I visited the toy importer on Tuesday. They supply a large retail group that reopens every price each year, and they want a talking companion robot for children of one to eight. It stands on a table, tells stories, sings, listens and links to a phone. It has a helmeted head with lit eyes, two arms and a few finger controls on its front. It should answer a touch on head, belly and either hand.

They expect 50,000 a year at no more than 15 euros ex works, and less the year after.

What they need:
- It fits a retail box with 155 mm width, 120 mm depth and 230 mm height inside, and weighs no more than 450 g.
- The head turns at least 25 degrees each way and the arms swing at least 15, and both stay where they are left.
- It plays for four hours on a charge. Their electronics people allow 1.1 W on average.
- It uses their approved 803450 cell: 3.7 V, 1.4 Ah, 51.5 x 34 x 8 mm with its protection board.
- It charges through USB Micro-B. The lead they already pack has a plug body of 12 x 8 mm.
- It stands on a 10 degree slope, and its controls work with one finger while it stands free.

It is for dry rooms, but rough hands. The toy standard asks for a drop from 850 mm, a 90 N pull on anything that can be gripped and a 110 N squeeze, with no small part coming off. They add a 70 N thumb on any control, and a 3 N m twist of the head against its end of travel.

On our side: we are a plastics toy moulder. The toolroom builds moulds with two side slides at most, and assembly is by hand with electric screwdrivers, so every extra minute shows in the price.

# The design

**What moves, and what the cell allows**

The first question is whether head and arms are driven. The cell holds 3.7 V x 1.4 Ah = 5.2 Wh, and four hours at 1.1 W take 4.4 Wh. That leaves 0.8 Wh, or 0.2 W over the four hours, for three motors. A child will also force the arms, and 90 N at 30 mm is 2.7 N m, far beyond a small toy gearbox. Three gearmotors don't fit 15 euros either. So head and arms are posed by hand, and friction holds them.

The price also settles the eyes. A display costs more than a few lamps, so I use LEDs behind an opal sheet with two blue film eyes, under a smoked visor. The expression is fixed, which I accept.

**Two eggs and one seam**

The torso is an egg of 104 mm and the helmet a ball of 106 mm, with a crest. Over the feet the robot is 2 x (41 + 27.3) = 137 mm wide, and its top is at 205 mm. From front to back, the torso holds keys, key board, cell, main board and loudspeaker. The main board lies over the cell, because side by side they would need a wider belly.

The shells could part horizontally or vertically. A horizontal seam shows from the front and can't open the neck's upright bore, so the head would need its own retainer. I part both housings in the vertical plane that holds the axes of neck, shoulders and ears. Closing two shells then traps collar, ear caps, crown strip and flippers without a screw of their own. All closing screws enter from behind, in wells.

The walls are 2 mm white ABS. The two housings have roughly 60,000 mm2 of skin, so 3 mm would add about 63 g to an estimated 380 g and use up nearly all the allowance. At this volume every housing piece is injection-moulded, and the torso shells need two slides each, which is our limit. Ear caps, flipper halves and foot soles each come from one tool for both sides. The foot domes and round keys are handed.

**Joints that a child mustn't pull apart**

Each flipper hangs on a hollow 14 mm peg, held by a 17 mm flange behind a sleeve that is split by the seam. The 7 mm bore passes the touch lead's plug, which is 4.25 x 3.2 mm. An O-ring of 1.5 mm cord gives the friction. It has 1.15 mm of groove and 0.2 mm of play, so it is squeezed by 0.15 mm, a tenth.

The groove is the peg's weakest section: 11.7 mm outside, about 7.2 inside, with a section modulus of 135 mm3. A 90 N pull at the very tip, 37.3 mm out, gives 3.36 N m and 25 MPa, plus 1 MPa of direct pull. ABS yields near 40 MPa. The groove's root is rounded, but at 0.6 mm it still about doubles the stress, past yield. The peg must get thicker, and then needs a pull test. A 10 mm peg would have less than 0.3 mm of wall left between groove and bore.

The neck works the same way on a 28 mm spigot, which stands on a separate black collar. The collar is one piece, so the head runs on an unbroken ring. Tongues of 16 and 12 mm on the torso shells key it, and let it in only one way round. Two flange tabs meet ribs in the helmet at 30 degrees. At 3 N m each rib takes 3000 / (2 x 20.5) = 73 N on about 2.5 x 1.7 mm, or 17 MPa. The flippers stop at 20 degrees, each on one rib. A 90 N pull sideways at the tip puts 3360 / 10.2 = 330 N on about 3.2 x 2.6 mm, or 40 MPa. That is at the yield of ABS, so the stop may bruise and needs a larger face.

**Keys under a 70 N thumb**

Two round keys and an oval rocker work four tactile switches of 1.6 N. Two more round keys would do the rocker's job, but would need two more sleeves and keyways. Every key has 0.3 mm of free travel and 0.25 mm of switch travel. The switches must not take the thumb, so a ribbed frame stops the round keys 0.25 mm after the switch has bottomed, and the rocker 0.3 mm after. The key board is only 0.8 mm thick and held at three distant points, so that it can give by that much. Its stiffness is still to be measured.

**Face, crown and touch**

The black mask hides the inside of the head and forms a shaft from visor to light panel. Mask and chrome rim are heat-staked, which costs no screws and can't be undone by a child. The 1.6 mm PC visor is bonded to the mask. Touch is sensed by copper foils stuck inside crown, belly and flippers. Buttons there would need moving skins and more tools.

**Standing up**

The feet carry rubber pads that reach 32 mm behind the robot's axis. Over each foot the belly has a double-walled keel, half of it on each torso shell, which fills a socket in the foot. A kick on the toe therefore goes into the keel and not just into the two 2.6 x 12 screws, which have 9.4 mm of thread in their bosses.

**Power and wires**

The cell lies in a closed cradle with 1 mm left for swelling. Charger, Micro-B socket and slide switch share a board in the back, behind a 32 x 11 mm recess. Five wires rise through the 22.6 mm neck bore with slack, and one goes through each shoulder peg. Different kinds of lead have plugs of different sizes, but a short plug can still be pushed into a longer socket of its series. The three touch leads are alike. Either mistake must be caught in test.

**Assembly and service**

The head is built first, round the collar. The torso's front then lies face down and takes keys, frame, board, cell and main board. Head and flippers are laid in their seats. The back lies alongside while the leads are plugged in, the cell's last, and everything is tested open. Four screws close the torso, and the feet follow. For service the feet come off first, because each is screwed to both shells; the pads have holes for this and stay in place. Then the same four screws open the back.

**Check against the brief**

- Box: met, 137 x 106 x 205 mm in 155 x 120 x 230.
- Mass: met on an estimate of 380 g against 450; to be weighed.
- Travel: met, 30 degrees at the head (25 needed) and 20 at the arms (15), each way. Holding a pose depends on O-ring friction: to be tested.
- Four hours: met on a new cell's rating, 5.2 / 1.1 = 4.7 h, less what the 3.3 V regulator can't use. Before that loss, a cell down to 85 percent only just gives four, and an older one misses. The importer must allow less power or say how old a cell counts.
- Cell and charging plug: met for size. The pocket is 54 x 36 x 10 mm for 51.5 x 34 x 8, and the recess clears the 12 x 8 mm plug body. Its floor stops that 1 mm before the socket, so latching must be tried.
- 10 degree slope: met. Even with the centre of mass 10 mm behind the axis, it could lie 22 / tan 10 = 125 mm high; I expect about 80.
- One-finger controls: missed in one place. The robot rocks back at 0.38 x 9.81 x 32 / 45.5 = 2.6 N, or 1.8 N with the centre of mass 10 mm behind the axis. The round keys need 1.6 N, and friction of 1.6 / 3.7 = 0.43 under the pads, so they stay open until balance and grip are measured. The rocker needs more than 2.6 N within 1.6 x 7.5 / 2.6 = 4.6 mm of its middle, so there a free-standing robot tips first. Its symbols aren't in the model yet; they must sit more than 7 mm out. Whether the slide switch in the back moves before the robot slips is to be tested.
- Touch, listening and phone link: to be tested. The microphone sits behind a pinhole in the chest, and the antenna 18 mm above the cell.
- Drop: to be tested. The energy is 0.38 x 9.81 x 0.85 = 3.2 J. I size the seats of ears and feet for 300 N. That takes 3.2 / 300 = 11 mm of give, so on a hard floor the force will be higher for an instant, and the seats must be worked out for that peak.
- Pull, squeeze, thumb and head twist: to be tested. The flippers' stops have nothing in hand when the pull comes at the very tip, and the peg's groove is past yield, so both must grow first.
- Price: not costed. Hand-posed joints, LED eyes, shared tools and trapped pieces serve it. The 41 screws work against it, and are where I would look first at next year's price talks.

design.py (build123d, millimetres) builds the pieces and their assembly, and ends with product, the parts list, where each made piece names the folder of its shop programs. Its other words: bodies: what moves as one, the first standing still; joins: how the copies of a body hold; joints: a tree, each at 0 in the pose drawn; holds_by: the pair that keeps a setting, or hand, or load; stops: copies that meet at the end of a range; followers: pushed along until they touch; cables: drawn only; order: each copy with the way it comes from, and how far; show: about six seconds of the product at work; in_place: wound, tied or threaded where it sits; yearly: how many are made in a year; spec: the ratings, loads, sizes and flows of such a product. Part 1 of 3:

FILE: design.py
"""The face looks toward -Y; the helmet's pieces are built round the centre of its ball, the torso's on the table."""

import math
from functools import cache

from build123d import *


# Mouldings
WALL = 2  # shells
THIN = 1.5  # inner mouldings
RIB = 1.2
DRAFT = 0.6  # bosses, ribs and bores
PLAY = 0.15  # a side, between mouldings
SEAM = 0.25  # the line between front and rear shell
LIP = 2  # how far the front shell's lip enters the rear one
LEAD_IN = 0.4  # chamfers of lips, cups, bores and pegs
FAR = 60  # beyond every skin
FRONT, REAR = -1, 1

# Thread-forming screws: thread, length, head, head height, pilot, clearance hole, boss
SHELL_SCREW = dict(d=2.6, long=8, head=4.9, high=2.1, pilot=2.1, hole=3, boss=5.5)
BOARD_SCREW = dict(d=2, long=6, head=3.8, high=1.6, pilot=1.6, hole=2.4, boss=4.4)
FOOT_SCREW = dict(SHELL_SCREW, long=12, boss=6.5)
WELL_D, WELL_WALL, WELL_FLOOR = 5.8, 1.3, 2  # the recessed screws of the rear shells
CUP_DEEP, CUP_PLAY = 3, 0.2  # the pillars' ends take the front bosses before the lip enters

# Torso
TORSO_ROWS = [(0, 4), (26, 8.5), (46, 25.5), (52, 52), (48, 79.5), (36.5, 108)]  # radius and height; round in plan
TORSO_LEAN = 25  # of its wall at the top
NECKLINE_Z, NECKLINE_R, NECKLINE_ROUND = 102.5, 105, 1
TORSO_SCREWS = [(-38, 70), (38, 70), (-35, 29), (35, 29)]
TORSO_SCREW_Y = -14
MIC_Z, MIC_PORT, MIC_SINK = 67.5, 1.5, 3
MIC_SEAT_Y, MIC_D, MIC_H, MIC_PITCH, BOOT_D, BOOT_LONG, BOOT_LIP, BOOT_PRESS = -47.7, 6, 2.7, 2.2, 8.4, 4.2, 1.2, 0.3
BELLY_FOIL_Z, FOIL_D, FOIL_T = 79.5, 12, 0.1

# Keys
KEY_Z, KEY_PROUD, KEY_ROUND, KEY_PLAY, KEY_WALL = 45.5, 0.2, 0.5, 0.3, 1.4
ROCKER_W, ROCKER_H, DIVIDER_W, DIVIDER_H = 30, 15, 0.9, 6
ROUND_KEY_X, ROUND_KEY_D = 21.8, 9.5
ROCKER_SWITCH_X, ROCKER_PIVOT_Y, TRUNNION_D, TRUNNION_LONG = 7.5, -45.3, 3, 2.6
KEY_FLANGE_Y, KEY_FLANGE_D, STEM_D, ROCKER_STOP_X = -40.9, 12, 2, 14.1
KEY_FRAME_Y, KEY_FRAME_W, KEY_FRAME_H, KEY_FRAME_T = -38.9, 56, 29, 1.4
KEY_FRAME_RIB_Z, KEY_FRAME_RIB_H = 6.5, 3.5
KEY_FRAME_SCREWS = [(sx * 17, KEY_Z + sz * 11) for sz in (1, -1) for sx in (-1, 1)]
KEY_FRAME_PINS = [(sx * 23, KEY_Z + 9) for sx in (-1, 1)]
KEY_BOARD_Y, KEY_BOARD_W, KEY_BOARD_H, KEY_BOARD_T, KEY_CORNER = -33.6, 54, 30, 0.8, 6
KEY_WIRES = [(15, k * 2 - 0.5) for k in range(-2, 3)]
KEY_BOARD_SCREWS = [(-22, -10.5), (22, -10.5), (0, 11.5)]  # far apart, so that the board gives under the rocker
KEY_SWITCH_X = [-ROUND_KEY_X, -ROCKER_SWITCH_X, ROCKER_SWITCH_X, ROUND_KEY_X]
TACT_W, TACT_H, TACT_BODY, TACT_BUTTON, TACT_TRAVEL, TACT_SPAN, TACT_PITCH = 6, 5, 3.5, 3.5, 0.25, 9, 4.5
KEY_GAP = 0.3  # free travel, so that no tolerance holds a switch down
STEM_Y = KEY_BOARD_Y - TACT_H - KEY_GAP
KEY_STROKE = KEY_GAP + TACT_TRAVEL
KEY_OVERTRAVEL, ROCKER_OVERTRAVEL = 0.25, 0.3  # so that every switch closes; the thin key board gives this much before the key frame takes a hard push
KEY_FLANGE_T = KEY_FRAME_Y - KEY_FLANGE_Y - KEY_STROKE - KEY_OVERTRAVEL
ROCKER_ARM, TRUNNION_PLAY = ROCKER_SWITCH_X + STEM_D / 2, PLAY + 0.05
ROCKER_TILT = math.degrees(math.asin(KEY_STROKE / ROCKER_ARM))
ROCKER_STOP_GAP = TRUNNION_PLAY + (KEY_STROKE + ROCKER_OVERTRAVEL - TRUNNION_PLAY) * (ROCKER_STOP_X + KEY_FRAME_T / 2) / ROCKER_ARM

# Cell, main board and antenna
CELL_L, CELL_W, CELL_T, CELL_BOARD = 51.5, 34, 8, 4.5
POCKET_L, POCKET_W, POCKET_T, POCKET_Z, CELL_PAD_T = 54, 36, 10, 43, 1
CRADLE_Y = -28
CRADLE_SCREWS, CRADLE_EAR_W = [(-33, 54), (33, 54), (-12, 20), (12, 20)], 8
CLAMP_Y = CRADLE_Y + THIN + POCKET_T
CLAMP_SCREWS = [(0, POCKET_Z - 22), (0, POCKET_Z + 22)]
CLAMP_RIB_X, CLAMP_RIB_W, CLAMP_RIB_H = 4, 1.4, 4.2
HOOK_X, HOOK_W, HOOK_H, HOOK_WALL, HOOK_SLIT = 32, 3, 6, 2, 1.1  # holds the cell's lead clear of pillars and seam
BOARD_T, BOARD_HOLE, WIRE_HOLE = 1.6, 2.2, 0.8
MAIN_Y, MAIN_Z, MAIN_W, MAIN_H, MAIN_CORNER = -8.5, 53, 60, 48, 3
MAIN_SCREWS = [(sx * 26.5, sz * 20.5) for sx in (-1, 1) for sz in (-1, 1)]
ANTENNA_W, ANTENNA_H, ANTENNA_T, ANTENNA_Z = 30, 7, 0.2, 81.5
MODULE_AT, ANTENNA_JACK = (3, 1.5), (8.8, 8)
PH = dict(name="JST PH 2.0 mm", amps=2, pitch=2, ends=3.9, wide=4.5, high=6, mated=8, offset=-0.55, wall=0.5, floor=1.5, pin=0.5, tail=3.4, hole=0.75)
PICO = dict(name="Molex PicoBlade 1.25 mm", amps=1, pitch=1.25, ends=3, wide=3.2, high=4.2, mated=5.7, offset=0.45, wall=0.35, floor=1.2, pin=0.3, tail=2.3, hole=0.5)
MAIN_SOCKETS = {"power": (PH, 4, -18, -19.5, 0), "speaker": (PH, 2, 15, -19.5, 0), "microphone": (PICO, 3, -25.5, 10, 90), "keys": (PH, 5, -25.5, -8, 90), "head": (PH, 6, 1, 19.5, 0),
                "left hand": (PICO, 2, -20.3, 19, 0), "belly": (PICO, 2, -14.9, 19, 0), "right hand": (PICO, 2, -9.5, 19, 0)}

# Loudspeaker and ports in the back
SPEAKER_Z, SPEAKER_Y, SPEAKER_W, SPEAKER_PITCH, SPEAKER_HOLE, SPEAKER_SHEET, SPEAKER_RING = 63, 33.2, 40, 33, 3.2, 0.8, 1.2
SPEAKER_CUT, SPEAKER_BASKET, SPEAKER_MAGNET, SPEAKER_MAGNET_T, SPEAKER_PLATE = 37, 8, 30, 6, 2
SPEAKER_SCREWS = [(sx * SPEAKER_PITCH / 2, SPEAKER_Z + sz * SPEAKER_PITCH / 2) for sx in (-1, 1) for sz in (-1, 1)]
GASKET_D, GASKET_BORE, GASKET_T, GASKET_SQUEEZED = 40, 33.5, 2, 1.35
GRILLE_D, GRILLE_SLOT, GRILLE_PITCH, GRILLE_SLOTS, GRILLE_RIB_Y, BAFFLE_D = 32, 2, 4, 7, 44, 38
PORT_Z, PORT_W, PORT_H, PORT_FLOOR_Y = 29, 32, 11, 39.6
PORT_BOARD_Y, PORT_BOARD_Z, PORT_BOARD_W, PORT_BOARD_H, PORT_CORNER = 32, 31.5, 50, 19, 4
PORT_SCREWS, PORT_WIRES = [(-22, 0), (22, 0)], [(-19, 6.5), (-16, 6.5)]
USB_X, USB_W, USB_H, USB_LONG = -7, 7.5, 2.5, 6.6  # USB Micro-B
USB_PINS, USB_LEGS = [(k * 0.65, -0.78 if k % 2 else 0.22) for k in range(-2, 3)], (-3.575, 3.575)
SWITCH_X, SWITCH_L, SWITCH_W, SWITCH_H, SWITCH_LEVER, SWITCH_TRAVEL = 8, 8.6, 4.4, 4.7, (2, 2, 4), 2
SWITCH_PINS, SWITCH_LEGS = (-2, 0, 2), (-4.1, 4.1)
CAP_W, CAP_H, CAP_HIGH, CAP_ROOM, CAP_FLANGE, CAP_FLOAT = 4.8, 4.8, 7.5, 6, (11, 7, 1), 0.2
LAMP_X, LAMP_D = 0.7, 1.5
CELL_SOCKET = (PH, 3, 13, 6, 0)
PILLAR_TIE_Y, SEAM_LEAD_D = 14, 1.3  # the tie that takes a pull off the soldered leads of port board and loudspeaker

# Shoulders and flippers: u runs down the flipper, w out along the shoulder's axis, both from the torso's skin
SHOULDER_X, SHOULDER_Z, SHOULDER_TILT, SHOULDER_SWING = 46.3, 85, 20, 20
PEG_D, PEG_BORE, PEG_FLANGE_D, PEG_FLANGE_T, PEG_TAB = 14, 7, 17, 3, 12.5  # the touch lead's plug passes the bore
SLEEVE_D, SLEEVE_IN, SLEEVE_OUT, TAB_PAD_W = 18, -3.6, 0.8, 2.5
TAB_W, SHOULDER_STOP_T, SHOULDER_STOP_U, BEARING_PLAY, END_PLAY = 7, 3, 8.4, 0.2, 0.15
CORD, GROOVE_W, GROOVE_DEEP, GROOVE_ROUND, RING_STRETCH = 1.5, 2.1, 1.15, 0.6, 0.2  # O-rings, squeezed by a tenth
FLIPPER_ROWS = [(-15, 1.4, 1), (-14, 3.6, 1.5), (-11.5, 6.3, 2.3), (-7, 8.8, 3.3), (0, 10.8, 4.6), (8, 12.2, 6.1), (16, 12.7, 7.4), (23, 12, 7.6),
                (28.5, 10.2, 6.9), (33.2, 7.3, 5.2), (36.1, 4.2, 3.2), (37.3, 1.5, 1.4)]  # u, half width, thickness
FLIPPER_ROOM = [(-4, 2.6, 2), (-1.5, 6, 2.8), (3, 8, 3.7), (9, 9.2, 4.8), (16, 9.6, 5.8), (23, 9, 6), (27.5, 7.4, 5.3), (30.8, 4.8, 4), (32.4, 2.2, 2.4)]
FLIPPER_BEND_R, FLIPPER_BEND_U, FLIPPER_BEND_W, FLIPPER_EDGE = 140, 12.5, 3.2, 0.8
COVER_ROWS = [(-9.8, 0), (-7.2, 6), (1, 9.4), (16, 10.8), (28.5, 8.2), (34.4, 0)]  # u, half width
COVER_T, COVER_RIB_U, COVER_RIB_V, COVER_RIB_LONG = 1.3, 6.5, 4.8, 12
FLIPPER_FOIL_U, FLIPPER_FOIL_W, FLIPPER_FOIL_LEAN = 21, 8.2, 5  # the flat under the shell's roof

# Feet
FOOT_X, FOOT_Y, FOOT_A, FOOT_B, FOOT_H, FOOT_RIM_Z = 41, -1, 27.3, 36, 28.5, 0.8
FOOT_SCREW_X, FOOT_SCREW_PITCH, FOOT_BOSS_Z, FOOT_FLOOR = 36, 28, 6.5, 1.3
FOOT_SCREWS = [FOOT_Y - FOOT_SCREW_PITCH / 2, FOOT_Y + FOOT_SCREW_PITCH / 2]
SOLE_INSET, SOLE_FLAT, PAD_INSET, PAD_T = 1.35, 0.35, 3, 1.5

# Neck
HEAD_Z, NECK_SWING = 148.5, 30
COLLAR_FOOT_Z, COLLAR_KNEE_Z, COLLAR_BROW, COLLAR_TOP_Z = 86, 105, (27.5, 111.1), 111.6
COLLAR_HOLES, COLLAR_HOLE_D, COLLAR_HOLE_PITCH, COLLAR_HOLE_Z = 5, 1.4, 3.6, 99
TONGUE_Z, TONGUE_T, TONGUE_Y, TONGUE_W = 90, 1.6, 38.5, {FRONT: 16, REAR: 12}
COLLAR_NOTCH_W, COLLAR_NOTCH_U = 45, -10  # clears the shoulders, and the flippers' flanges on their way in
LEDGE_X, LEDGE_Y, LEDGE_H = 33, 22, 5  # four ribs carry the collar's skirt
SPIGOT_D, SPIGOT_BORE, NECK_FLANGE_D, NECK_FLANGE_Z, NECK_FLANGE_T, NECK_TAB = 28, 22.6, 34, 115.6, 2, 23
NECK_STOP_X, NECK_STOP_T, NECK_GROOVE_Z = 16, 2.2, 113.3

# Helmet, from the centre of its ball
HEAD_R, HEAD_FLOOR, FLOOR_DRAFT, CHIN_ROUND = 53, -35.5, 1, 2.5
GATE_TAB_X, GATE_TAB_W = 29, 3.6  # under the helmet, where its shells are gated
CHEEK_Z, CHEEK_FULL = -18, 3.5
CREST_SLOPE, CREST_RISE, CREST_FROM = 26.5, 4.5, 24
EAR_Z, EAR_D, EAR_X, EAR_ROUND = -1, 28.5, 55.2, 2.5
EAR_SEAT_X, EAR_PAD_X, EAR_NECK_D, EAR_BORE, EAR_FLANGE_T, EAR_PLAY = 50.4, 48.2, 25.5, 22.6, 1.4, 0.3  # the shells' edges enter a groove all round the ear
EAR_FLANGE_X = EAR_PAD_X - EAR_PLAY - EAR_FLANGE_T
STRIP_W, STRIP_L, STRIP_R, STRIP_Z, STRIP_ROUND = 11.4, 68.5, 47.5, 9.3, 0.8
STRIP_DEEP, STRIP_FOOT_Z, STRIP_FLANGE, CROWN_FOIL = 5.5, 37, (16, 20, 4), (7.5, 16, 54.4)
HEAD_SCREWS, HEAD_SCREW_Y = [(-25, 34.5), (25, 34.5)], -14
YOKE_Y, YOKE_SCREWS, YOKE_POSTS, YOKE_POST_Y = -26, [(-19.5, -27), (19.5, -27)], [(-28, -24), (28, -24)], -8

# Face. Outlines: half width, top, widest line, bottom, and how full they are above and below
VISOR_OUT = (45.3, 29.8, 7.5, -20.8, 2.5, 4.8)
VISOR_IN = (42.8, 27.5, 7.5, -18.3, 2.5, 4.6)
WINDOW = (29.5, 23, 6.5, -8, 4.2, 3.5)
RIM_R, VISOR_R, MASK_R, RECESS_R, RECESS_BACK_R = 54, 52.4, 50.8, 49.4, 47.6
RIM_CROWN = [(0, 0.9), (0.2, 0.25), (0.5, 0), (0.8, 0.25), (1, 0.9)]  # share of its width, depth under its top
RIM_FOOT = [(1, 2.8), (0.9, 3.15), (0.1, 3.15), (0, 2.8)]  # between helmet and visor, down to the mask
FACE_APEX_X, FACE_APEX_Z = 30, 400  # how far behind the centre the recess's walls would meet, across and in height
RIM_TABS, TAB_SHARE = (20, 52, 116, 160), 0.58  # degrees round the outline from its bottom, to either side: 31 mm apart
RIM_TAB_W, RIM_TAB_T, STAKE_RIM, STAKE_T, STAKE_BOSS = 6, 1.2, 0.7, 0.7, 2.2
MASK_PEGS, MASK_PEG_D = [(-35.6, 7, -27.5), (35.6, 7, -27.5), (-19, -13.6, -38), (19, -13.6, -38)], 2  # x, z and the y of the staked head
GATE_FLAT = 0.3  # on the lower edges of rim, visor and mask, keeps their gates off the next piece
FACE_OPENING = 4.3  # how much larger the shell's opening is than the window
PANEL_Y, DIFFUSER_T, FILM_T, TUNNEL_FLARE, TUNNEL_WALL = -27, 1, 0.2, (1.5, 4, 2), 1.4
DIFFUSER_Y = PANEL_Y + 0.2  # clear of the mask
EYE_X, EYE_Z, PUPIL_X, PUPIL_W, PUPIL_H = 14.5, 8.2, 2.4, 6, 7.4
EYE_LID = [(7.2, 9.5), (1.5, 7.5), (-3.8, 5.7), (-7.8, 3.8)]
EYE_BOWL = [(-7.8, 3.8), (-8.4, 0), (-4.6, -7.3), (0.2, -9), (6.8, -5.3), (8.6, 1.5), (7.2, 9.5)]
LED_FRAME_Y, LED_FRAME_SCREWS = -21.5, [(-38, 0), (38, 0)]
EYE_BOARD_Y, EYE_BOARD_Z, EYE_BOARD_W, EYE_BOARD_H, EYE_BOARD_SCREWS = -15, 7.5, 76, 34, [(-34.5, 3), (34.5, 3)]
EYE_CORNER, EYE_WIRES, CROWN_WIRE = 8, [(k * 2, -1) for k in range(-2, 3)], (0, 12)
TIE_Y, TIE_SPAN, TIE_HOLE, TIE_W, TIE_T, LEAD_D = -12, 7.4, 3, 2.5, 1, 0.9  # the head lead's cable tie
TIE_HOLES = [(-TIE_SPAN / 2, TIE_Y), (TIE_SPAN / 2, TIE_Y)]
PILLAR_TIE_R = WELL_D / 2 + WELL_WALL + (PILLAR_TIE_Y + TIE_W / 2 - TORSO_SCREW_Y + CUP_DEEP) * math.tan(math.radians(DRAFT))


def slope(degrees):
    return math.tan(math.radians(degrees))


def facing(side, x, y, z):
    """A plane whose normal points to the front or the rear, with its y upward."""
    return Plane(origin=(x, y, z), x_dir=(-side, 0, 0), z_dir=(0, side, 0))


def peg(tip, root, d, draft=DRAFT):
    """A boss, pin or cored hole: d across at its tip, growing toward its root."""
    way = Vector(root) - Vector(tip)
    plane = Plane(origin=tip, z_dir=way)
    if draft:
        return Solid.make_cone(d / 2, d / 2 + way.length * slope(draft), way.length, plane)
    return Solid.make_cylinder(d / 2, way.length, plane)


def rib(x, z, wide, high, tip, root, at=Plane.XY, lead=0):
    """A rib along Y, wide by high at its tip, growing toward its root; lead tapers its tip."""
    grow = 2 * abs(root - tip) * slope(DRAFT)
    levels = [(tip, -2 * lead), (tip + math.copysign(3 * lead, root - tip), 0)] if lead else [(tip, 0)]
    return Solid.make_loft([at * Wire.make_rect(wide + g, high + g, facing(FRONT, x, y, z)) for y, g in (*levels, (root, grow))], ruled=True)


def pilot(mouth, way, deep, screw):
    """The cored hole of a thread-forming screw, with its lead-in."""
    mouth, way = Vector(mouth), Vector(way)
    bottom = screw["pilot"] - 2 * (deep - screw["d"]) * slope(DRAFT)
    return [peg(mouth + way * deep, mouth, bottom), peg(mouth + way * 0.5, mouth, screw["pilot"] - 0.2, 42)]


def ball(radius):
    """A ball round the helmet's centre, with its seam at the back."""
    return Solid.make_sphere(radius).rotate(Axis.Z, 90)


def drum(radius, axis_z):
    """A cylinder across the robot, with its seam at the bottom."""
    return Solid.make_cylinder(radius, 2 * FAR, Plane(origin=(-FAR, 0, axis_z), x_dir=(0, 0, -1), z_dir=(1, 0, 0)))


@cache
def torso_meridian(inset):
    """The egg's outline from the bottom up, moved in by inset."""
    curve = Edge.make_spline([Vector(r, 0, z) for r, z in TORSO_ROWS], tangents=[Vector(1, 0, 0), Vector(-slope(TORSO_LEAN), 0, 1).normalized()])
    steps = [k / 14 for k in range(15)]
    points = [curve @ s + Vector(-(curve % s).Z, 0, (curve % s).X) * inset for s in steps]
    return Edge.make_spline(points, tangents=[curve % 0, curve % 1])


def torso_section(inset):
    curve = torso_meridian(inset)
    crest = Vector(0, 0, (curve @ 1).Z)
    return Face(Wire([curve, Edge.make_line(curve @ 1, crest), Edge.make_line(crest, curve @ 0)]))


@cache
def torso(inset, side=0):
    """The egg as a solid: its front half, its rear half or all of it."""
    return Solid.revolve(torso_section(inset), 180 if side else 360, Axis((0, 0, 0), (0, 0, side or 1)))


def torso_radius(z, inset):
    curve, low, high = torso_meridian(inset), 0, 1
    while high - low > 1e-6:
        mid = (low + high) / 2
        low, high = (mid, high) if (curve @ mid).Z < z else (low, mid)
    return (curve @ low).X


def belly_foil_seat():
    """The flat inside the chest that takes the belly's electrode; its normal points inward."""
    inset = WALL + 0.5
    lean = (torso_radius(BELLY_FOIL_Z + 1, inset) - torso_radius(BELLY_FOIL_Z - 1, inset)) / 2
    return Plane(origin=(0, -torso_radius(BELLY_FOIL_Z, inset), BELLY_FOIL_Z), x_dir=(-1, 0, 0), z_dir=(0, 1, lean))


def neckline():
    return drum(NECKLINE_R, NECKLINE_Z - NECKLINE_R)


def shoulder(side):
    """The frame of the robot's left (1) or right (-1) flipper: x is u, z is w."""
    tilt = math.radians(SHOULDER_TILT)
    return Plane(origin=(side * SHOULDER_X, 0, SHOULDER_Z), x_dir=(side * math.sin(tilt), 0, -math.cos(tilt)), z_dir=(side * math.cos(tilt), 0, math.sin(tilt)))


@cache
def helmet(inset, side=FRONT):
    """Half of the helmet as a solid: a ball with full cheeks, rising to a crest that is pointed from the front and round from the side."""
    if side == REAR:
        return helmet(inset).rotate(Axis.Z, 180)
    radius, crest = HEAD_R - inset, math.radians(CREST_SLOPE)
    top, sections = radius + CREST_RISE, []
    for latitude in range(-42, 85, 6):
        z = top * math.sin(math.radians(latitude))
        cheek = CHEEK_FULL * (min(z - CHEEK_Z, 0) / (HEAD_FLOOR - CHEEK_Z)) ** 2
        lifted = z - CREST_RISE * (max(z - CREST_FROM, 0) / (top - CREST_FROM)) ** 2
        wide = math.sqrt(radius ** 2 - z ** 2) if z < radius * math.cos(crest) else (radius - z * math.cos(crest)) / math.sin(crest)
        deep = max(math.sqrt(radius ** 2 - lifted ** 2), wide + 0.001)
        arc = Edge.make_ellipse(wide + cheek, deep + cheek, Plane.XY.offset(z), start_angle=170, end_angle=370)
        sections.append(Wire([arc, Edge.make_line(arc @ 1, arc @ 0)]))
    with BuildPart() as half:
        add(Solid.make_loft(sections))
        split(bisect_by=Plane.XZ)
        split(bisect_by=Plane(origin=(0, 0, HEAD_FLOOR + inset), z_dir=(0, slope(FLOOR_DRAFT), 1)))
        floor = half.faces().sort_by(Axis.Z)[0]
        fillet(floor.edges().sort_by(Axis.Y)[0], max(CHIN_ROUND - inset, 0.8))
    return half.part.solid()


def squircle(outline, grow=0.0, count=48):
    """Points (x, z) round an outline of the face, starting at the bottom."""
    half, top, mid, bottom, full_above, full_below = outline
    points = []
    for k in range(count):
        sin, cos = math.sin(math.tau * k / count), -math.cos(math.tau * k / count)
        high, full = (top - mid + grow, full_above) if cos > 0 else (mid - bottom + grow, full_below)
        reach = (abs(sin) ** full + abs(cos) ** full) ** (-1 / full)
        points.append(((half + grow) * reach * sin, mid + high * reach * cos))
    return points


def loop(points, y):
    return Wire([Edge.make_spline([Vector(x, y, z) for x, z in points], periodic=True, parameters=list(range(len(points) + 1)))])


@cache
def face_wedge(outline, grow=0.0):
    """The funnel that cuts an outline out of the helmet's ball, nearly square to the skin at the sides."""
    mid, loops = outline[2], []
    spots = [(x, -math.sqrt(RIM_R ** 2 - x * x - z * z), z) for x, z in squircle(outline, grow)]
    for level in (-14, -FAR):
        loops.append(loop([(x * (FACE_APEX_X - level) / (FACE_APEX_X - y), mid + (z - mid) * (FACE_APEX_Z - level) / (FACE_APEX_Z - y)) for x, y, z in spots], level))
    return Solid.make_loft(loops, ruled=True)


def funnel_spot(x, z, radius):
    """Where the funnel's line through a point of an outline meets a ball of that radius."""
    spot = Vector(x, -math.sqrt(RIM_R ** 2 - x * x - z * z), z)
    inward = Vector(-x / (FACE_APEX_X - spot.Y), 1, (VISOR_OUT[2] - z) / (FACE_APEX_Z - spot.Y)).normalized()
    near = -spot.dot(inward)
    return spot + inward * (near - math.sqrt(near ** 2 - RIM_R ** 2 + radius ** 2))


def face_loop(share, radius):
    """A line round the face on a ball of that radius, between the rim's inner (0) and outer (1) funnel."""
    points = [funnel_spot(*(a + (b - a) * share for a, b in zip(*pair)), radius) for pair in zip(squircle(VISOR_IN), squircle(VISOR_OUT))]
    return Wire([Edge.make_spline(points, periodic=True, parameters=list(range(len(points) + 1)))])


def recess_back():
    """The wall behind the visor's recess, whose edge stands square to the helmet."""
    spots = [funnel_spot(x, z, RECESS_R) for x, z in squircle(VISOR_OUT, WALL)]
    with BuildPart() as wall:
        add(Solid.make_loft([loop([(spot.X * y / spot.Y, spot.Z * y / spot.Y) for spot in spots], y) for y in (-14, -FAR)], ruled=True))
        add(ball(HEAD_R - WALL / 2), mode=Mode.INTERSECT)
        add(ball(RECESS_BACK_R), mode=Mode.SUBTRACT)
    return wall.part.solid()


def rim_ring():
    """The rim: a rounded bead on a deep band, which stands on the mask."""
    crown, foot = ([face_loop(share, RIM_R - deep) for share, deep in rows] for rows in (RIM_CROWN, RIM_FOOT))
    bead, band = Shell.make_loft(crown), Shell.make_loft([crown[-1], *foot, crown[0]], ruled=True)
    return Solid(Shell([*bead.faces(), *band.faces()])).fix()


@cache
def rim_tabs():
    """For each tab of the rim: the plane of its staked head, with x along the rim and the normal to the front, and its root."""
    tabs, outlines = [], (squircle(VISOR_IN, count=360), squircle(VISOR_OUT, count=360))
    for angle in (hand * angle for angle in RIM_TABS for hand in (1, -1)):
        before, root, after = (funnel_spot(*(a + (b - a) * TAB_SHARE for a, b in zip(*(line[angle + k] for line in outlines))), MASK_R) for k in (-3, 0, 3))
        y = STAKE_BOSS - math.sqrt(RECESS_BACK_R ** 2 - root.X ** 2 - root.Z ** 2)
        tabs.append((Plane(origin=(root.X, y, root.Z), x_dir=(after.X - before.X, 0, after.Z - before.Z), z_dir=(0, -1, 0)), root))
    return tabs


def tab_plug(seat, grow, start=0, long=20, draft=DRAFT):
    """A rim tab's outline, grown all round, from start in front of its staked head."""
    return stadium(RIM_TAB_W + 2 * grow, RIM_TAB_T + 2 * grow, seat.offset(start), long, draft)


def window(grow, y, grow_to, y_to):
    """A drafted plug with the outline of the lit window."""
    return Solid.make_loft([loop(squircle(WINDOW, grow), y), loop(squircle(WINDOW, grow_to), y_to)], ruled=True)


def tunnel(grow):
    """The flared shaft from the eye panel out through the mask."""
    half, top, mid, bottom, *full = WINDOW
    side, up, down = TUNNEL_FLARE
    return Solid.make_loft([loop(squircle((half + s * side, top + s * up, mid, bottom - s * down, *full), grow), PANEL_Y - s * (VISOR_R + PANEL_Y)) for s in (0, 0.25, 0.5, 0.75, 1)])


def flipper_base(u):
    """Where the flipper's bent inner face lies."""
    return FLIPPER_BEND_W - FLIPPER_BEND_R + math.sqrt(FLIPPER_BEND_R ** 2 - (u - FLIPPER_BEND_U) ** 2)


def under_flipper(lift):
    """All that lies under the flipper's inner face, raised by lift."""
    plane = Plane(origin=(FLIPPER_BEND_U, -FAR, FLIPPER_BEND_W - FLIPPER_BEND_R), x_dir=(0, 0, -1), z_dir=(0, 1, 0))
    return Solid.make_cylinder(FLIPPER_BEND_R + lift, 2 * FAR, plane)


def flipper_loft(rows, edge, sink=0.0):
    """A leaf through rows (u, half width, thickness): domed outside, nearly flat inside, widest at the height edge."""
    sections = []
    for u, half, thick in rows:
        widest, points = min(edge, thick / 2), []
        for k in range(20):
            sin, cos = math.sin(math.tau * k / 20), -math.cos(math.tau * k / 20)
            high, full = (thick - widest, 2) if cos > 0 else (widest + sink, 3)
            reach = (abs(sin) ** full + abs(cos) ** full) ** (-1 / full)
            points.append(Vector(u, half * reach * sin, flipper_base(u) + widest + high * reach * cos))
        sections.append(Wire([Edge.make_spline(points, periodic=True, parameters=list(range(21)))]))
    return Solid.make_loft(sections)


@cache
def foot_dome(inset):
    """The foot's half egg, round the foot's own centre; its seam runs up the heel, and its flat top lies inside the belly."""
    sections = []
    for latitude in range(2, 87, 7):
        turn = math.radians(latitude)
        level = Plane(origin=(0, 0, (FOOT_H - inset) * math.sin(turn) - FOOT_H * math.sin(math.radians(2)) + FOOT_RIM_Z), x_dir=(0, 1, 0), z_dir=(0, 0, 1))
        sections.append(Wire([Edge.make_ellipse((FOOT_B - inset) * math.cos(turn), (FOOT_A - inset) * math.cos(turn), level)]))
    return Solid.make_loft(sections)


def stadium(wide, high, plane, long, draft=DRAFT):
    """A plug with round ends, wide by high on the plane, growing along its normal."""
    with BuildPart() as plug:
        with BuildSketch(plane):
            SlotOverall(max(wide, high), min(wide, high), rotation=0 if wide > high else 90)
        extrude(amount=long, taper=-draft)
    return plug.part.solid()


def crown_plug(grow):
    """The crown strip's outline as a plug from below, a little wider at the seam so that the shells draw off."""
    levels = []
    for z in (STRIP_FOOT_Z - 0.1, FAR + 20):
        half = STRIP_W / 2 + grow + (STRIP_R - z) * slope(DRAFT)
        end = (STRIP_L - STRIP_W) / 2
        with BuildLine(Plane.XY.offset(z)) as outline:
            for way in (1, -1):
                Polyline((way * half, -end), (way * (half + end * slope(DRAFT)), 0), (way * half, end))
                ThreePointArc((half, way * end), (0, way * (end + half)), (-half, way * end))
        levels.append(outline.wire())
    return Solid.make_loft(levels, ruled=True)


@cache
def collar_dome(inset):
    """The collar's skirt follows the inside of the torso, then rounds in under the helmet."""
    levels = [COLLAR_FOOT_Z + (COLLAR_KNEE_Z - 0.4 * inset - COLLAR_FOOT_Z) * k / 6 for k in range(7)]
    skirt = [(torso_radius(z, WALL + PLAY + inset), z) for z in levels]
    brow, top = (COLLAR_BROW[0] - 0.3 * inset, COLLAR_BROW[1] - inset), COLLAR_TOP_Z - inset
    with BuildPart() as dome:
        with BuildSketch(Plane.XZ):
            with BuildLine():
                side = Spline(*skirt)
                TangentArc(skirt[-1], brow, tangent=side % 1)
                Polyline(brow, (SPIGOT_D / 2 + WALL, top), (0, top), (0, COLLAR_FOOT_Z), skirt[0])
            make_face()
        revolve(axis=Axis.Z)
    return dome.part.solid()


# Features that both halves of a housing share


def screw_pillars(spots, seat):
    """The rear shell's tubes, which reach forward over the front shell's bosses."""
    return [peg((x, seat - CUP_DEEP, z), (x, FAR, z), WELL_D + 2 * WELL_WALL) for x, z in spots]


def screw_wells(spots, seat, grow=0):
    return [peg((x, seat + WELL_FLOOR - grow, z), (x, FAR, z), WELL_D + 2 * grow) for x, z in spots]


def screw_cups(spots, seat):
    """The sockets in the pillars' ends, with their lead-ins."""
    bore, mouth = SHELL_SCREW["boss"] + 2 * CUP_PLAY, seat - CUP_DEEP
    return [cut for x, z in spots for cut in (peg((x, seat, z), (x, mouth - 1, z), bore), peg((x, mouth + 3 * LEAD_IN, z), (x, mouth - 3 * LEAD_IN, z), bore - 0.1, 25))]


def screw_bosses(spots, seat, side, screw):
    return [peg((x, seat, z), (x, side * FAR, z), screw["boss"]) for x, z in spots]


def screw_pilots(spots, seat, side, deep, screw):
    return [cut for x, z in spots for cut in pilot((x, seat, z), (0, side, 0), deep, screw)]


def screw_holes(spots, seat, screw):
    return [peg((x, seat - 1, z), (x, seat + WELL_FLOOR + 1, z), screw["hole"], 0) for x, z in spots]


def half_space(side):
    """All on one side of the seam."""
    return Solid.make_box(4 * FAR, 4 * FAR, 2 * FAR, facing(side, 2 * side * FAR, SEAM * (side == REAR), -FAR))


def torso_seam(inset):
    """The torso's section at the seam."""
    right, left = torso_meridian(inset), torso_meridian(inset).mirror(Plane.YZ)
    return Face(Wire([right, Edge.make_line(right @ 1, left @ 1), left]))


def helmet_seam(inset):
    """The helmet's section at the seam."""
    return helmet(inset).faces().sort_by(Axis.Y)[-1]


def seam_lip(seam):
    """The front shell's lip, tapered at its end; seam gives the housing's section for an inset."""
    outer, end = (seam(WALL / 2 + inset).outer_wire() for inset in (0.05, 0.05 + LEAD_IN))
    with BuildPart() as lip:
        extrude(seam(WALL / 2 + 0.05), LIP / 2, dir=(0, 1, 0))
        add(Solid.make_loft([Pos(0, LIP / 2) * outer, Pos(0, LIP) * end], ruled=True))
        extrude(seam(WALL), LIP, dir=(0, 1, 0), mode=Mode.SUBTRACT)
    return lip.part


def split_bore(plane, start, end, d):
    """A bore across the seam, flared where the shells meet so that they don't pinch its O-ring."""
    radius, flare = d / 2, 6 * LEAD_IN
    inner = math.sqrt(radius ** 2 - flare ** 2) - 0.1
    with BuildPart() as bore:
        with BuildSketch(plane.offset(start)):
            Circle(radius)
            Polygon((radius + LEAD_IN, 0), (inner, flare), (-inner, flare), (-radius - LEAD_IN, 0), (-inner, -flare), (inner, -flare), align=None)
        extrude(amount=end - start)
    return bore.part.solid()


def ring_groove(d, level):
    """An O-ring's groove with a rounded root, round Z."""
    with BuildPart() as groove:
        with BuildSketch(Plane.XZ):
            with Locations((d / 2 - GROOVE_DEEP, level)):
                RectangleRounded(2 * CORD, GROOVE_W, GROOVE_ROUND, align=(Align.MIN, Align.CENTER))
        revolve(axis=Axis.Z)
    return groove.part.solid()


def along(plane, start, end, d, draft=0):
    """A round plug along a plane's normal."""
    return peg(plane.origin + plane.z_dir * start, plane.origin + plane.z_dir * end, d, draft)


def tongue(side, play=0):
    """The tongue of a torso shell that keys the collar; front and rear differ, so the collar goes in one way only."""
    return rib(0, TONGUE_Z, TONGUE_W[side] + 2 * play, TONGUE_T + 2 * play, side * (TONGUE_Y - 20 * play), side * FAR, lead=0 if play else LEAD_IN)


def stop_rib(x, z, thick, high, root, swing, at=Plane.XY):
    """A rib along Y, whose slanted end a flange's tab meets flat when it has swung so far."""
    turn = math.radians(swing)
    normal = Vector(-math.copysign(math.sin(turn), x), math.copysign(math.cos(turn), root), 0)
    return at * rib(x, z, thick, high, 0, root).split(Plane(origin=normal * TAB_W / 2, z_dir=normal))


def foot_keel(x, y, grow, level, draft=DRAFT):
    """The outline that takes in both of a foot's bosses, grown all round, from level up into the belly."""
    wide = FOOT_SCREW["boss"] + 2 * grow
    return stadium(wide, FOOT_SCREW_PITCH + wide, Plane(origin=(x, y, level)), FOOT_H - 4 - level, draft)


def torso_half(side):
    """A torso shell with its rounded neckline, the collar's tongue and ledges, shoulder sleeves and stops, and its half of each foot's keel."""
    foot_y = FOOT_SCREWS[side == REAR]
    with BuildPart() as inside:
        add(tongue(side))
        for hand in (-1, 1):
            add(rib(hand * LEDGE_X, COLLAR_FOOT_Z - LEDGE_H / 2 - 0.05, RIB + 0.2, LEDGE_H, side * LEDGE_Y, side * FAR, lead=LEAD_IN))
            add(rib(0, SLEEVE_IN + 1.6, SLEEVE_D + 0.6, 3.2, 0, side * hand * 16, shoulder(hand)))  # thrust face
            add(stop_rib(SHOULDER_STOP_U, SLEEVE_IN, SHOULDER_STOP_T, 2 * (END_PLAY + PEG_FLANGE_T), side * hand * 24, SHOULDER_SWING, shoulder(hand)))
        add(torso(WALL / 3, side), mode=Mode.INTERSECT)
    with BuildPart() as sleeves:
        add([along(shoulder(hand), -WALL - 0.5, SLEEVE_OUT, SLEEVE_D) for hand in (-1, 1)])
        add(half_space(side), mode=Mode.INTERSECT)
        add(torso(WALL * 0.75, side), mode=Mode.SUBTRACT)
    with BuildPart() as keels:  # two walls tie each boss to the belly and key the foot
        for hand in (-1, 1):
            add(foot_keel(hand * FOOT_SCREW_X, FOOT_Y, 0, FOOT_BOSS_Z))
            add(stadium(FOOT_SCREW["boss"] - 2 * THIN, FOOT_SCREW_PITCH - FOOT_SCREW["boss"] + 1, Plane(origin=(hand * FOOT_SCREW_X, FOOT_Y, FOOT_BOSS_Z)), FOOT_H, -DRAFT), mode=Mode.SUBTRACT)
        add(half_space(side), mode=Mode.INTERSECT)
        add(torso(WALL / 4, side), mode=Mode.SUBTRACT)
    with BuildPart() as half:
        add(torso(0, side))
        add(neckline(), mode=Mode.INTERSECT)
        top = half.faces().sort_by(Axis.Z)[-1]
        fillet(top.edges().sort_by(SortBy.LENGTH)[-1], NECKLINE_ROUND)
        add(torso(WALL, side), mode=Mode.SUBTRACT)
        if side == REAR:
            extrude(torso_seam(WALL / 2 - 0.05), LIP + 0.1, dir=(0, 1, 0), mode=Mode.SUBTRACT)  # rebate
        add([inside.part, sleeves.part, keels.part])
        add([split_bore(shoulder(hand), -6, 3, PEG_D + 2 * BEARING_PLAY) for hand in (-1, 1)], mode=Mode.SUBTRACT)
        add([cut for hand in (-1, 1) for cut in pilot((hand * FOOT_SCREW_X, foot_y, FOOT_BOSS_Z), (0, 0, 1), FOOT_SCREW["long"] - 2 * FOOT_FLOOR + 0.7, FOOT_SCREW)], mode=Mode.SUBTRACT)
        if side == REAR:
            add(half_space(side), mode=Mode.INTERSECT)
    return half.part


def key_openings(grow=0.0):
    """The three holes for the keys, which narrow toward the outside."""
    oval = stadium(ROCKER_W + 2 * (KEY_PLAY + grow), ROCKER_H + 2 * (KEY_PLAY + grow), facing(FRONT, 0, ROCKER_PIVOT_Y + 2, KEY_Z), 14, -DRAFT)
    return [oval, *(peg((hand * ROUND_KEY_X, -54, KEY_Z), (hand * ROUND_KEY_X, KEY_FLANGE_Y + 1, KEY_Z), ROUND_KEY_D + 0.25 + 2 * grow) for hand in (-1, 1))]


def make_front_torso_shell():
    seat_y = ROCKER_PIVOT_Y + TRUNNION_D / 2 + PLAY
    with BuildPart() as lip:
        add(seam_lip(torso_seam))
        split(bisect_by=Plane.XY.offset(NECKLINE_Z - 1.5), keep=Keep.BOTTOM)
        add([along(shoulder(hand), -6, 3, SLEEVE_D + 3) for hand in (-1, 1)], mode=Mode.SUBTRACT)
    with BuildPart() as inside:
        add(screw_bosses(TORSO_SCREWS, TORSO_SCREW_Y, FRONT, SHELL_SCREW))
        add(screw_bosses(CRADLE_SCREWS, CRADLE_Y, FRONT, SHELL_SCREW))
        add(screw_bosses(KEY_FRAME_SCREWS, KEY_FRAME_Y, FRONT, BOARD_SCREW))
        add([peg((x, KEY_FRAME_Y, z), (x, -FAR, z), 3) for x, z in KEY_FRAME_PINS])
        add([peg((x, KEY_FRAME_Y + 2.2, z), (x, KEY_FRAME_Y, z), 1.8) for x, z in KEY_FRAME_PINS])
        add(stadium(ROCKER_W + 3.6, ROCKER_H + 2 * (KEY_PLAY + RIB), facing(FRONT, 0, ROCKER_PIVOT_Y - 0.5, KEY_Z), 10))  # key sleeves
        add([peg((hand * ROUND_KEY_X, KEY_FLANGE_Y, KEY_Z), (hand * ROUND_KEY_X, -FAR, KEY_Z), ROUND_KEY_D + 3) for hand in (-1, 1)])
        add(rib(0, KEY_Z, TRUNNION_D + 2.8, ROCKER_H + 2 * TRUNNION_LONG + 0.6, seat_y, -FAR))  # trunnion seats
        add(peg((0, MIC_SEAT_Y + BOOT_LONG, MIC_Z), (0, -FAR, MIC_Z), BOOT_D + 2 * RIB))  # microphone ring
        add(along(belly_foil_seat(), 0, -1, FOIL_D + 1, 45))
        add(torso(WALL / 2, FRONT), mode=Mode.INTERSECT)
    with BuildPart() as shell:
        add(torso_half(FRONT))
        add([lip.part, inside.part])
        add(key_openings(), mode=Mode.SUBTRACT)
        with BuildSketch(Plane.XY.offset(KEY_Z)):
            with Locations((0, ROCKER_PIVOT_Y + 2)):
                SlotCenterToCenter(4, TRUNNION_D + 2 * PLAY, rotation=90)
        extrude(amount=ROCKER_H / 2 + TRUNNION_LONG + 0.6, both=True, mode=Mode.SUBTRACT)
        add([rib(hand * ROUND_KEY_X, KEY_Z + ROUND_KEY_D / 2 + 0.8, RIB + 0.5, 2.6, KEY_FLANGE_Y - 2.5, KEY_FLANGE_Y + 1) for hand in (-1, 1)], mode=Mode.SUBTRACT)  # keyways
        add(peg((0, MIC_SEAT_Y, MIC_Z), (0, MIC_SEAT_Y + 6, MIC_Z), BOOT_D - BOOT_PRESS), mode=Mode.SUBTRACT)
        add(peg((0, MIC_SEAT_Y + 1, MIC_Z), (0, -FAR, MIC_Z), MIC_PORT, 0), mode=Mode.SUBTRACT)
        sink_y = (MIC_SINK - MIC_PORT) / 2 - torso_radius(MIC_Z, 0)
        add(peg((0, sink_y + 0.1, MIC_Z), (0, sink_y - 2, MIC_Z), MIC_PORT - 0.2, 45), mode=Mode.SUBTRACT)
        add(screw_pilots(TORSO_SCREWS, TORSO_SCREW_Y, FRONT, 14.5, SHELL_SCREW), mode=Mode.SUBTRACT)
        for spots, deep in zip((CRADLE_SCREWS[:2], CRADLE_SCREWS[2:]), (8.5, 8)):
            add(screw_pilots(spots, CRADLE_Y, FRONT, deep, SHELL_SCREW), mode=Mode.SUBTRACT)
        for spots, deep in zip((KEY_FRAME_SCREWS[:2], KEY_FRAME_SCREWS[2:]), (7.4, 5.4)):
            add(screw_pilots(spots, KEY_FRAME_Y, FRONT, deep, BOARD_SCREW), mode=Mode.SUBTRACT)
    return shell.part


def port_recess(grow=0.0):
    return stadium(PORT_W + 2 * grow, PORT_H + 2 * grow, facing(REAR, 0, PORT_FLOOR_Y - grow, PORT_Z), 16, 2)


def make_rear_torso_shell():
    flange_y = SPEAKER_Y + SPEAKER_SHEET
    baffle_y = flange_y + SPEAKER_RING + GASKET_SQUEEZED
    port_screws = [(-x, PORT_BOARD_Z + z) for x, z in PORT_SCREWS]
    with BuildPart() as inside:
        add(screw_pillars(TORSO_SCREWS, TORSO_SCREW_Y))
        add(screw_bosses(SPEAKER_SCREWS, flange_y, REAR, SHELL_SCREW))
        add(screw_bosses(port_screws, PORT_BOARD_Y, REAR, BOARD_SCREW))
        add(peg((0, baffle_y, SPEAKER_Z), (0, FAR, SPEAKER_Z), BAFFLE_D))
        add(peg((0, FAR, SPEAKER_Z), (0, baffle_y, SPEAKER_Z), BAFFLE_D - 2 * THIN - 0.4), mode=Mode.SUBTRACT)
        add(rib(0, SPEAKER_Z, RIB, BAFFLE_D - THIN, GRILLE_RIB_Y, FAR))  # backs the grille's middle bar
        add(port_recess(THIN))
        add(torso(WALL / 2).rotate(Axis.Z, -90), mode=Mode.INTERSECT)
    with BuildPart() as shell:
        add(torso_half(REAR))
        add(inside.part)
        add([*screw_wells(TORSO_SCREWS, TORSO_SCREW_Y), *screw_cups(TORSO_SCREWS, TORSO_SCREW_Y), port_recess()], mode=Mode.SUBTRACT)
        add(screw_holes(TORSO_SCREWS, TORSO_SCREW_Y, SHELL_SCREW), mode=Mode.SUBTRACT)
        for spots, deep in zip((SPEAKER_SCREWS[::2], SPEAKER_SCREWS[1::2]), (12, 8)):
            add(screw_pilots(spots, flange_y, REAR, deep, SHELL_SCREW), mode=Mode.SUBTRACT)
        add(screw_pilots(port_screws, PORT_BOARD_Y, REAR, 8.3, BOARD_SCREW), mode=Mode.SUBTRACT)
        with BuildSketch(facing(REAR, 0, baffle_y, SPEAKER_Z)):  # grille
            for k in range(GRILLE_SLOTS):
                level = (k - GRILLE_SLOTS // 2) * GRILLE_PITCH
                long = round((math.sqrt(GRILLE_D ** 2 - 4 * level ** 2) - GRILLE_SLOT) / 2 - 0.2, 1)
                with Locations(*[(hand * (long + GRILLE_SLOT) / 2, level) for hand in (-1, 1)]):
                    SlotOverall(long, GRILLE_SLOT)
        extrude(amount=20, taper=DRAFT, mode=Mode.SUBTRACT)
        with BuildSketch(facing(REAR, 0, PORT_FLOOR_Y, PORT_Z)):
            with Locations((USB_X, 0)):
                RectangleRounded(USB_W + 1, USB_H + 1, 0.8)  # USB Micro-B
            with Locations((SWITCH_X, 0)):
                RectangleRounded(CAP_W + SWITCH_TRAVEL + 0.9, CAP_H + 0.6, 0.5)  # the switch's own ends stop the cap
            with Locations((LAMP_X, 0)):
                Circle(LAMP_D / 2)
        extrude(amount=-THIN, mode=Mode.SUBTRACT)
    return shell.part


def collar_notches():
    with BuildPart() as notches:
        with BuildSketch(*map(shoulder, (-1, 1))):
            with Locations((COLLAR_NOTCH_U, 0)):
                Trapezoid(COLLAR_NOTCH_W, SLEEVE_D, 87, rotation=90, align=(Align.CENTER, Align.MAX))
        extrude(amount=SLEEVE_D, both=True)
    return notches.part.solids()


def collar_vents():
    spots = [(k - COLLAR_HOLES // 2) * COLLAR_HOLE_PITCH for k in range(COLLAR_HOLES)]
    return [peg((x, -34, COLLAR_HOLE_Z), (x, -41, COLLAR_HOLE_Z), COLLAR_HOLE_D) for x in spots]


def make_neck_collar():
    with BuildPart() as collar:
        add(collar_dome(0))
        add(peg((0, 0, COLLAR_TOP_Z), (0, 0, COLLAR_FOOT_Z), 2 * torso_radius(COLLAR_FOOT_Z, WALL + 1), 1), mode=Mode.INTERSECT)  # a square land at its foot
        add(collar_dome(WALL), mode=Mode.SUBTRACT)
        add(peg((0, 0, COLLAR_TOP_Z - 1), (0, 0, NECK_FLANGE_Z), SPIGOT_D, 0))  # spigot
        add(ring_groove(SPIGOT_D, NECK_GROOVE_Z), mode=Mode.SUBTRACT)
        with BuildSketch(Plane.XY.offset(NECK_FLANGE_Z)):  # flange and stop tabs
            Circle(NECK_FLANGE_D / 2)
            RectangleRounded(2 * NECK_TAB, TAB_W, 0.8)
        extrude(amount=NECK_FLANGE_T)
        chamfer(collar.faces().sort_by(Axis.Z)[-1].edges(), LEAD_IN)  # the O-ring is hooked over one tab and rolled over the other
        add(peg((0, 0, NECK_FLANGE_Z + NECK_FLANGE_T), (0, 0, COLLAR_KNEE_Z), SPIGOT_BORE, 1), mode=Mode.SUBTRACT)
        add([*collar_notches(), tongue(FRONT, PLAY), tongue(REAR, PLAY), *collar_vents()], mode=Mode.SUBTRACT)
    return collar.part


# Helmet


def ear_axes():
    return [Plane(origin=(0, 0, EAR_Z), z_dir=(hand, 0, 0)) for hand in (-1, 1)]


def helmet_bores():
    """The holes across the seam: for the neck, and for the ears with their seats."""
    ears = [along(ear, start, 2 * FAR, d + 2 * PLAY) for ear in ear_axes() for start, d in ((EAR_FLANGE_X, EAR_NECK_D), (EAR_SEAT_X, EAR_D))]
    return [split_bore(Plane.XY, COLLAR_TOP_Z - HEAD_Z - 0.5, HEAD_FLOOR + 5, SPIGOT_D + 2 * BEARING_PLAY), *ears]


def helmet_half(side):
    """A helmet shell with its neck sleeve and stops, the flats behind the ears, and the crown strip's slot and ledge."""
    ledge_y = side * (STRIP_L / 2 - 6)
    with BuildPart() as inside:
        add([rib(hand * (EAR_PAD_X + 2), EAR_Z, 4, EAR_D + 2, 0, side * 20) for hand in (-1, 1)])
        add(rib(0, STRIP_FOOT_Z - RIB / 2 - 0.1, STRIP_W - 3, RIB, ledge_y, side * 45))
        add(rib(0, STRIP_FOOT_Z - 2.7, RIB, 4.2, ledge_y, side * 45))  # gusset
        add([stop_rib(hand * NECK_STOP_X, NECK_FLANGE_Z - HEAD_Z, NECK_STOP_T, 2 * (NECK_FLANGE_T - 0.3), side * 45, NECK_SWING) for hand in (-1, 1)])
        add(helmet(WALL / 3, side), mode=Mode.INTERSECT)
    with BuildPart() as sleeve:
        add(peg((0, 0, COLLAR_TOP_Z - HEAD_Z), (0, 0, HEAD_FLOOR + 1), SPIGOT_D + 2 * BEARING_PLAY + 2 * WALL, 0))
        add(peg((GATE_TAB_X, 0, COLLAR_TOP_Z - HEAD_Z), (GATE_TAB_X, 0, HEAD_FLOOR + 1), GATE_TAB_W, 0))
        add(half_space(side), mode=Mode.INTERSECT)
    with BuildPart() as half:
        add(helmet(0, side))
        add(helmet(WALL, side), mode=Mode.SUBTRACT)
        if side == REAR:
            extrude(helmet_seam(WALL / 2 - 0.05), LIP + 0.1, dir=(0, 1, 0), mode=Mode.SUBTRACT)  # rebate
        add(crown_plug(PLAY), mode=Mode.SUBTRACT)
        add([inside.part, sleeve.part])
        add(helmet_bores(), mode=Mode.SUBTRACT)
        if side == REAR:
            add(half_space(side), mode=Mode.INTERSECT)
    return half.part

def make_front_helmet_shell():
    with BuildPart() as lip:
        add(seam_lip(helmet_seam))
        add(peg((-FAR, 0, EAR_Z), (FAR, 0, EAR_Z), EAR_D + 4, 0), mode=Mode.SUBTRACT)
        add(peg((0, 0, -FAR), (0, 0, 0), NECK_FLANGE_D + 2, 0), mode=Mode.SUBTRACT)
        add(peg((0, 0, 0), (0, 0, FAR), STRIP_FLANGE[0] + 2, 0), mode=Mode.SUBTRACT)
    with BuildPart() as inside:
        add(screw_bosses(HEAD_SCREWS, HEAD_SCREW_Y, FRONT, SHELL_SCREW))
        add(screw_bosses(YOKE_SCREWS, YOKE_Y, FRONT, SHELL_SCREW))
        add(screw_bosses(LED_FRAME_SCREWS, LED_FRAME_Y, FRONT, BOARD_SCREW))
        add([tab_plug(seat, RIB) for seat, root in rim_tabs()])
        add([peg((x, y, z), (x, -FAR, z), MASK_PEG_D + 2 * RIB) for x, z, y in MASK_PEGS])
        add(helmet(WALL / 2), mode=Mode.INTERSECT)
    with BuildPart() as shell:
        add(helmet_half(FRONT))
        add(recess_back())
        add(window(FACE_OPENING, -20, FACE_OPENING + 0.35, -HEAD_R), mode=Mode.SUBTRACT)
        add([lip.part, inside.part])
        add(face_layer(FAR - 2, RECESS_R, VISOR_OUT, PLAY), mode=Mode.SUBTRACT)
        add([tab_plug(seat, PLAY, -1) for seat, root in rim_tabs()], mode=Mode.SUBTRACT)
        add([peg((x, y + 1, z), (x, -FAR, z), MASK_PEG_D + 2 * PLAY) for x, z, y in MASK_PEGS], mode=Mode.SUBTRACT)
        add(screw_pilots(HEAD_SCREWS, HEAD_SCREW_Y, FRONT, 13.4, SHELL_SCREW), mode=Mode.SUBTRACT)
        add(screw_pilots(YOKE_SCREWS, YOKE_Y, FRONT, 13.5, SHELL_SCREW), mode=Mode.SUBTRACT)
        add(screw_pilots(LED_FRAME_SCREWS, LED_FRAME_Y, FRONT, 6.5, BOARD_SCREW), mode=Mode.SUBTRACT)
    return shell.part


def make_rear_helmet_shell():
    screws = ((HEAD_SCREWS, HEAD_SCREW_Y), (YOKE_POSTS, YOKE_POST_Y))
    with BuildPart() as pillars:
        for spots, seat in screws:
            add(screw_pillars(spots, seat))
        add(ball(HEAD_R - 0.5).rotate(Axis.Z, 180), mode=Mode.INTERSECT)
    with BuildPart() as shell:
        add(helmet_half(REAR))
        add(pillars.part)
        for spots, seat in screws:
            add([*screw_wells(spots, seat), *screw_cups(spots, seat)], mode=Mode.SUBTRACT)
            add(screw_holes(spots, seat, SHELL_SCREW), mode=Mode.SUBTRACT)
    return shell.part


def face_layer(outer, inner, outline, grow):
    """A cap between two balls, with an outline of the face."""
    with BuildPart() as layer:
        add(face_wedge(outline, grow))
        add(ball(outer), mode=Mode.INTERSECT)
        add(ball(inner), mode=Mode.SUBTRACT)
    return layer.part.solid()


def gate_flat(piece):
    return Plane.XY.offset(piece.bounding_box().min.Z + GATE_FLAT)


def make_visor():
    """It lies inside the rim, bonded to the mask's broad border."""
    with BuildPart() as visor:
        add(face_layer(VISOR_R, MASK_R, VISOR_IN, -PLAY))
        split(bisect_by=gate_flat(visor.part))
    return visor.part


def make_face_mask(stud=0):
    """Its four pegs end in heat-staked heads; as moulded, they stand out of the shell by stud instead."""
    with BuildPart() as mask:
        add(tunnel(TUNNEL_WALL))
        add([peg((x, y + stud, z), (x, -FAR, z), MASK_PEG_D - 2 * stud * slope(DRAFT)) for x, z, y in MASK_PEGS])
        add(ball((MASK_R + RECESS_R) / 2), mode=Mode.INTERSECT)
        add(face_layer(MASK_R, RECESS_R, VISOR_OUT, -0.05))
        add(tunnel(0), mode=Mode.SUBTRACT)
        split(bisect_by=gate_flat(mask.part))
        if not stud:
            add([peg((x, y, z), (x, y + STAKE_T, z), MASK_PEG_D + 2 * STAKE_RIM, 0) for x, z, y in MASK_PEGS])
        for seat, root in rim_tabs():  # open notches pass the rim's tabs
            outward = math.copysign(1, seat.y_dir.dot(root - Vector(0, 0, VISOR_OUT[2])))
            with BuildSketch(seat):
                with Locations((0, outward * RIM_TAB_T)):
                    RectangleRounded(RIM_TAB_W + 4 * PLAY, 3 * RIM_TAB_T + 4 * PLAY, 0.5)
            extrude(amount=20, mode=Mode.SUBTRACT)
    return mask.part


def make_visor_rim(stud=0):
    """Its eight tabs end in heat-staked heads; as moulded, they stand out of the shell by stud instead."""
    with BuildPart() as rim:
        add(rim_ring())
        split(bisect_by=gate_flat(rim.part))
        for seat, root in rim_tabs():
            add(tab_plug(seat, -stud * slope(DRAFT), -stud).split(Plane(origin=root + root.normalized() * 0.3, z_dir=-root)))
            if not stud:
                add(tab_plug(seat, STAKE_RIM, -STAKE_T, STAKE_T, 0))
    return rim.part


def make_diffuser():
    with BuildPart() as diffuser:
        with BuildSketch():
            with BuildLine():
                Spline(*squircle(WINDOW, TUNNEL_WALL), periodic=True)
            make_face()
        extrude(amount=DIFFUSER_T)
    return diffuser.part


def make_eye_filter():
    with BuildPart() as eye:
        with BuildSketch():
            with BuildLine():
                Spline(*EYE_LID)
                Spline(*EYE_BOWL)
            make_face()
            with Locations((PUPIL_X, 0)):
                Ellipse(PUPIL_W / 2, PUPIL_H / 2, mode=Mode.SUBTRACT)
        extrude(amount=FILM_T)
    return eye.part


def make_led_frame():
    seat, mouth = DIFFUSER_Y + DIFFUSER_T, PANEL_Y - 1
    board_screws = [(x, EYE_BOARD_Z + z) for x, z in EYE_BOARD_SCREWS]
    with BuildPart() as frame:
        add(window(3, mouth, 3.1, LED_FRAME_Y))
        add(window(1.5, LED_FRAME_Y, 1.4, EYE_BOARD_Y))
        with BuildSketch(facing(REAR, 0, LED_FRAME_Y, 0)):  # ears
            with Locations((0, board_screws[0][1] / 2)):
                RectangleRounded(2 * LED_FRAME_SCREWS[1][0] + 6, board_screws[0][1] + 6.4, 3)
            with Locations(*LED_FRAME_SCREWS):
                Circle(BOARD_SCREW["hole"] / 2, mode=Mode.SUBTRACT)
        extrude(amount=THIN)
        add([peg((x, EYE_BOARD_Y, z), (x, LED_FRAME_Y + THIN, z), BOARD_SCREW["boss"]) for x, z in board_screws])
        add(window(0, EYE_BOARD_Y, 0.2, seat), mode=Mode.SUBTRACT)
        add(window(TUNNEL_WALL + 0.3, seat, TUNNEL_WALL + 0.5, mouth), mode=Mode.SUBTRACT)
        add(screw_pilots(board_screws, EYE_BOARD_Y, FRONT, EYE_BOARD_Y - LED_FRAME_Y, BOARD_SCREW), mode=Mode.SUBTRACT)
    return frame.part


def make_crown_strip():
    wide, long, deep = STRIP_FLANGE
    with BuildPart() as room:
        add(crown_plug(-1.3))
        add(drum(STRIP_R - 1.7, STRIP_Z), mode=Mode.INTERSECT)
        split(bisect_by=Plane.XY.offset(CROWN_FOIL[2]), keep=Keep.BOTTOM)  # the electrode's flat
    with BuildPart() as flange:  # lies under both shells
        with Locations((0, 0, STRIP_R)):
            Box(wide, long, 20)
        add(drum(STRIP_R - deep, STRIP_Z), mode=Mode.INTERSECT)
    with BuildPart() as strip:
        add(crown_plug(0))
        add(drum(STRIP_R, STRIP_Z), mode=Mode.INTERSECT)
        fillet(strip.faces().sort_by(Axis.Z)[-1].edges(), STRIP_ROUND)
        add(flange.part)
        add([drum(STRIP_R - STRIP_DEEP, STRIP_Z), room.part], mode=Mode.SUBTRACT)
        split(bisect_by=Plane.XY.offset(STRIP_FOOT_Z))
    return strip.part


def make_ear_cap():
    high, seat = EAR_X - EAR_FLANGE_X, EAR_SEAT_X - EAR_FLANGE_X
    with BuildPart() as ear:
        add(peg((0, 0, high), (0, 0, seat), EAR_D - 2 * (high - seat) * slope(1), 1))
        fillet(ear.edges().sort_by(Axis.Z)[-1], EAR_ROUND)
        with BuildSketch(Plane.XZ):  # neck, and flange with its lead-in
            Polygon((0, 0), (EAR_D / 2, 0), (EAR_D / 2, EAR_FLANGE_T - LEAD_IN), (EAR_D / 2 - LEAD_IN, EAR_FLANGE_T), (EAR_NECK_D / 2, EAR_FLANGE_T), (EAR_NECK_D / 2, seat), (0, seat), align=None)
        revolve(axis=Axis.Z)
        add(peg((0, 0, high - WALL), (0, 0, 0), EAR_BORE, 1), mode=Mode.SUBTRACT)
        fillet(ear.edges(Select.LAST).filter_by(GeomType.CIRCLE).sort_by(Axis.Z)[-1], 1)
    return ear.part


def make_head_fixing_piece():
    (screw_x, screw_z), (post_x, post_z) = YOKE_SCREWS[1], YOKE_POSTS[1]
    eye, top = SHELL_SCREW["boss"] / 2 + 0.6, YOKE_POST_Y - YOKE_Y
    with BuildPart() as yoke:
        with BuildSketch():
            SlotOverall(2 * (post_x + eye), 2 * eye)
            with Locations((0, screw_z - post_z)):
                SlotOverall(2 * (screw_x + eye), 2 * eye)
            with Locations((-screw_x, screw_z - post_z), (screw_x, screw_z - post_z)):
                Circle(SHELL_SCREW["hole"] / 2, mode=Mode.SUBTRACT)
        extrude(amount=WALL)
        with BuildSketch(Plane.XY.offset(WALL)):  # stiffening rib
            with Locations((0, 1)):
                Rectangle(2 * post_x - 4, RIB + 0.2)
        extrude(amount=4, taper=1)
        for x in (-post_x, post_x):
            add(peg((x, 0, top), (x, 0, WALL), SHELL_SCREW["boss"]))
            add(pilot((x, 0, top), (0, 0, -1), SHELL_SCREW["long"], SHELL_SCREW), mode=Mode.SUBTRACT)
            add(peg((x, 0, top - SHELL_SCREW["long"] - RIB), (x, 0, 0), 2.8), mode=Mode.SUBTRACT)  # cored from behind
    return yoke.part
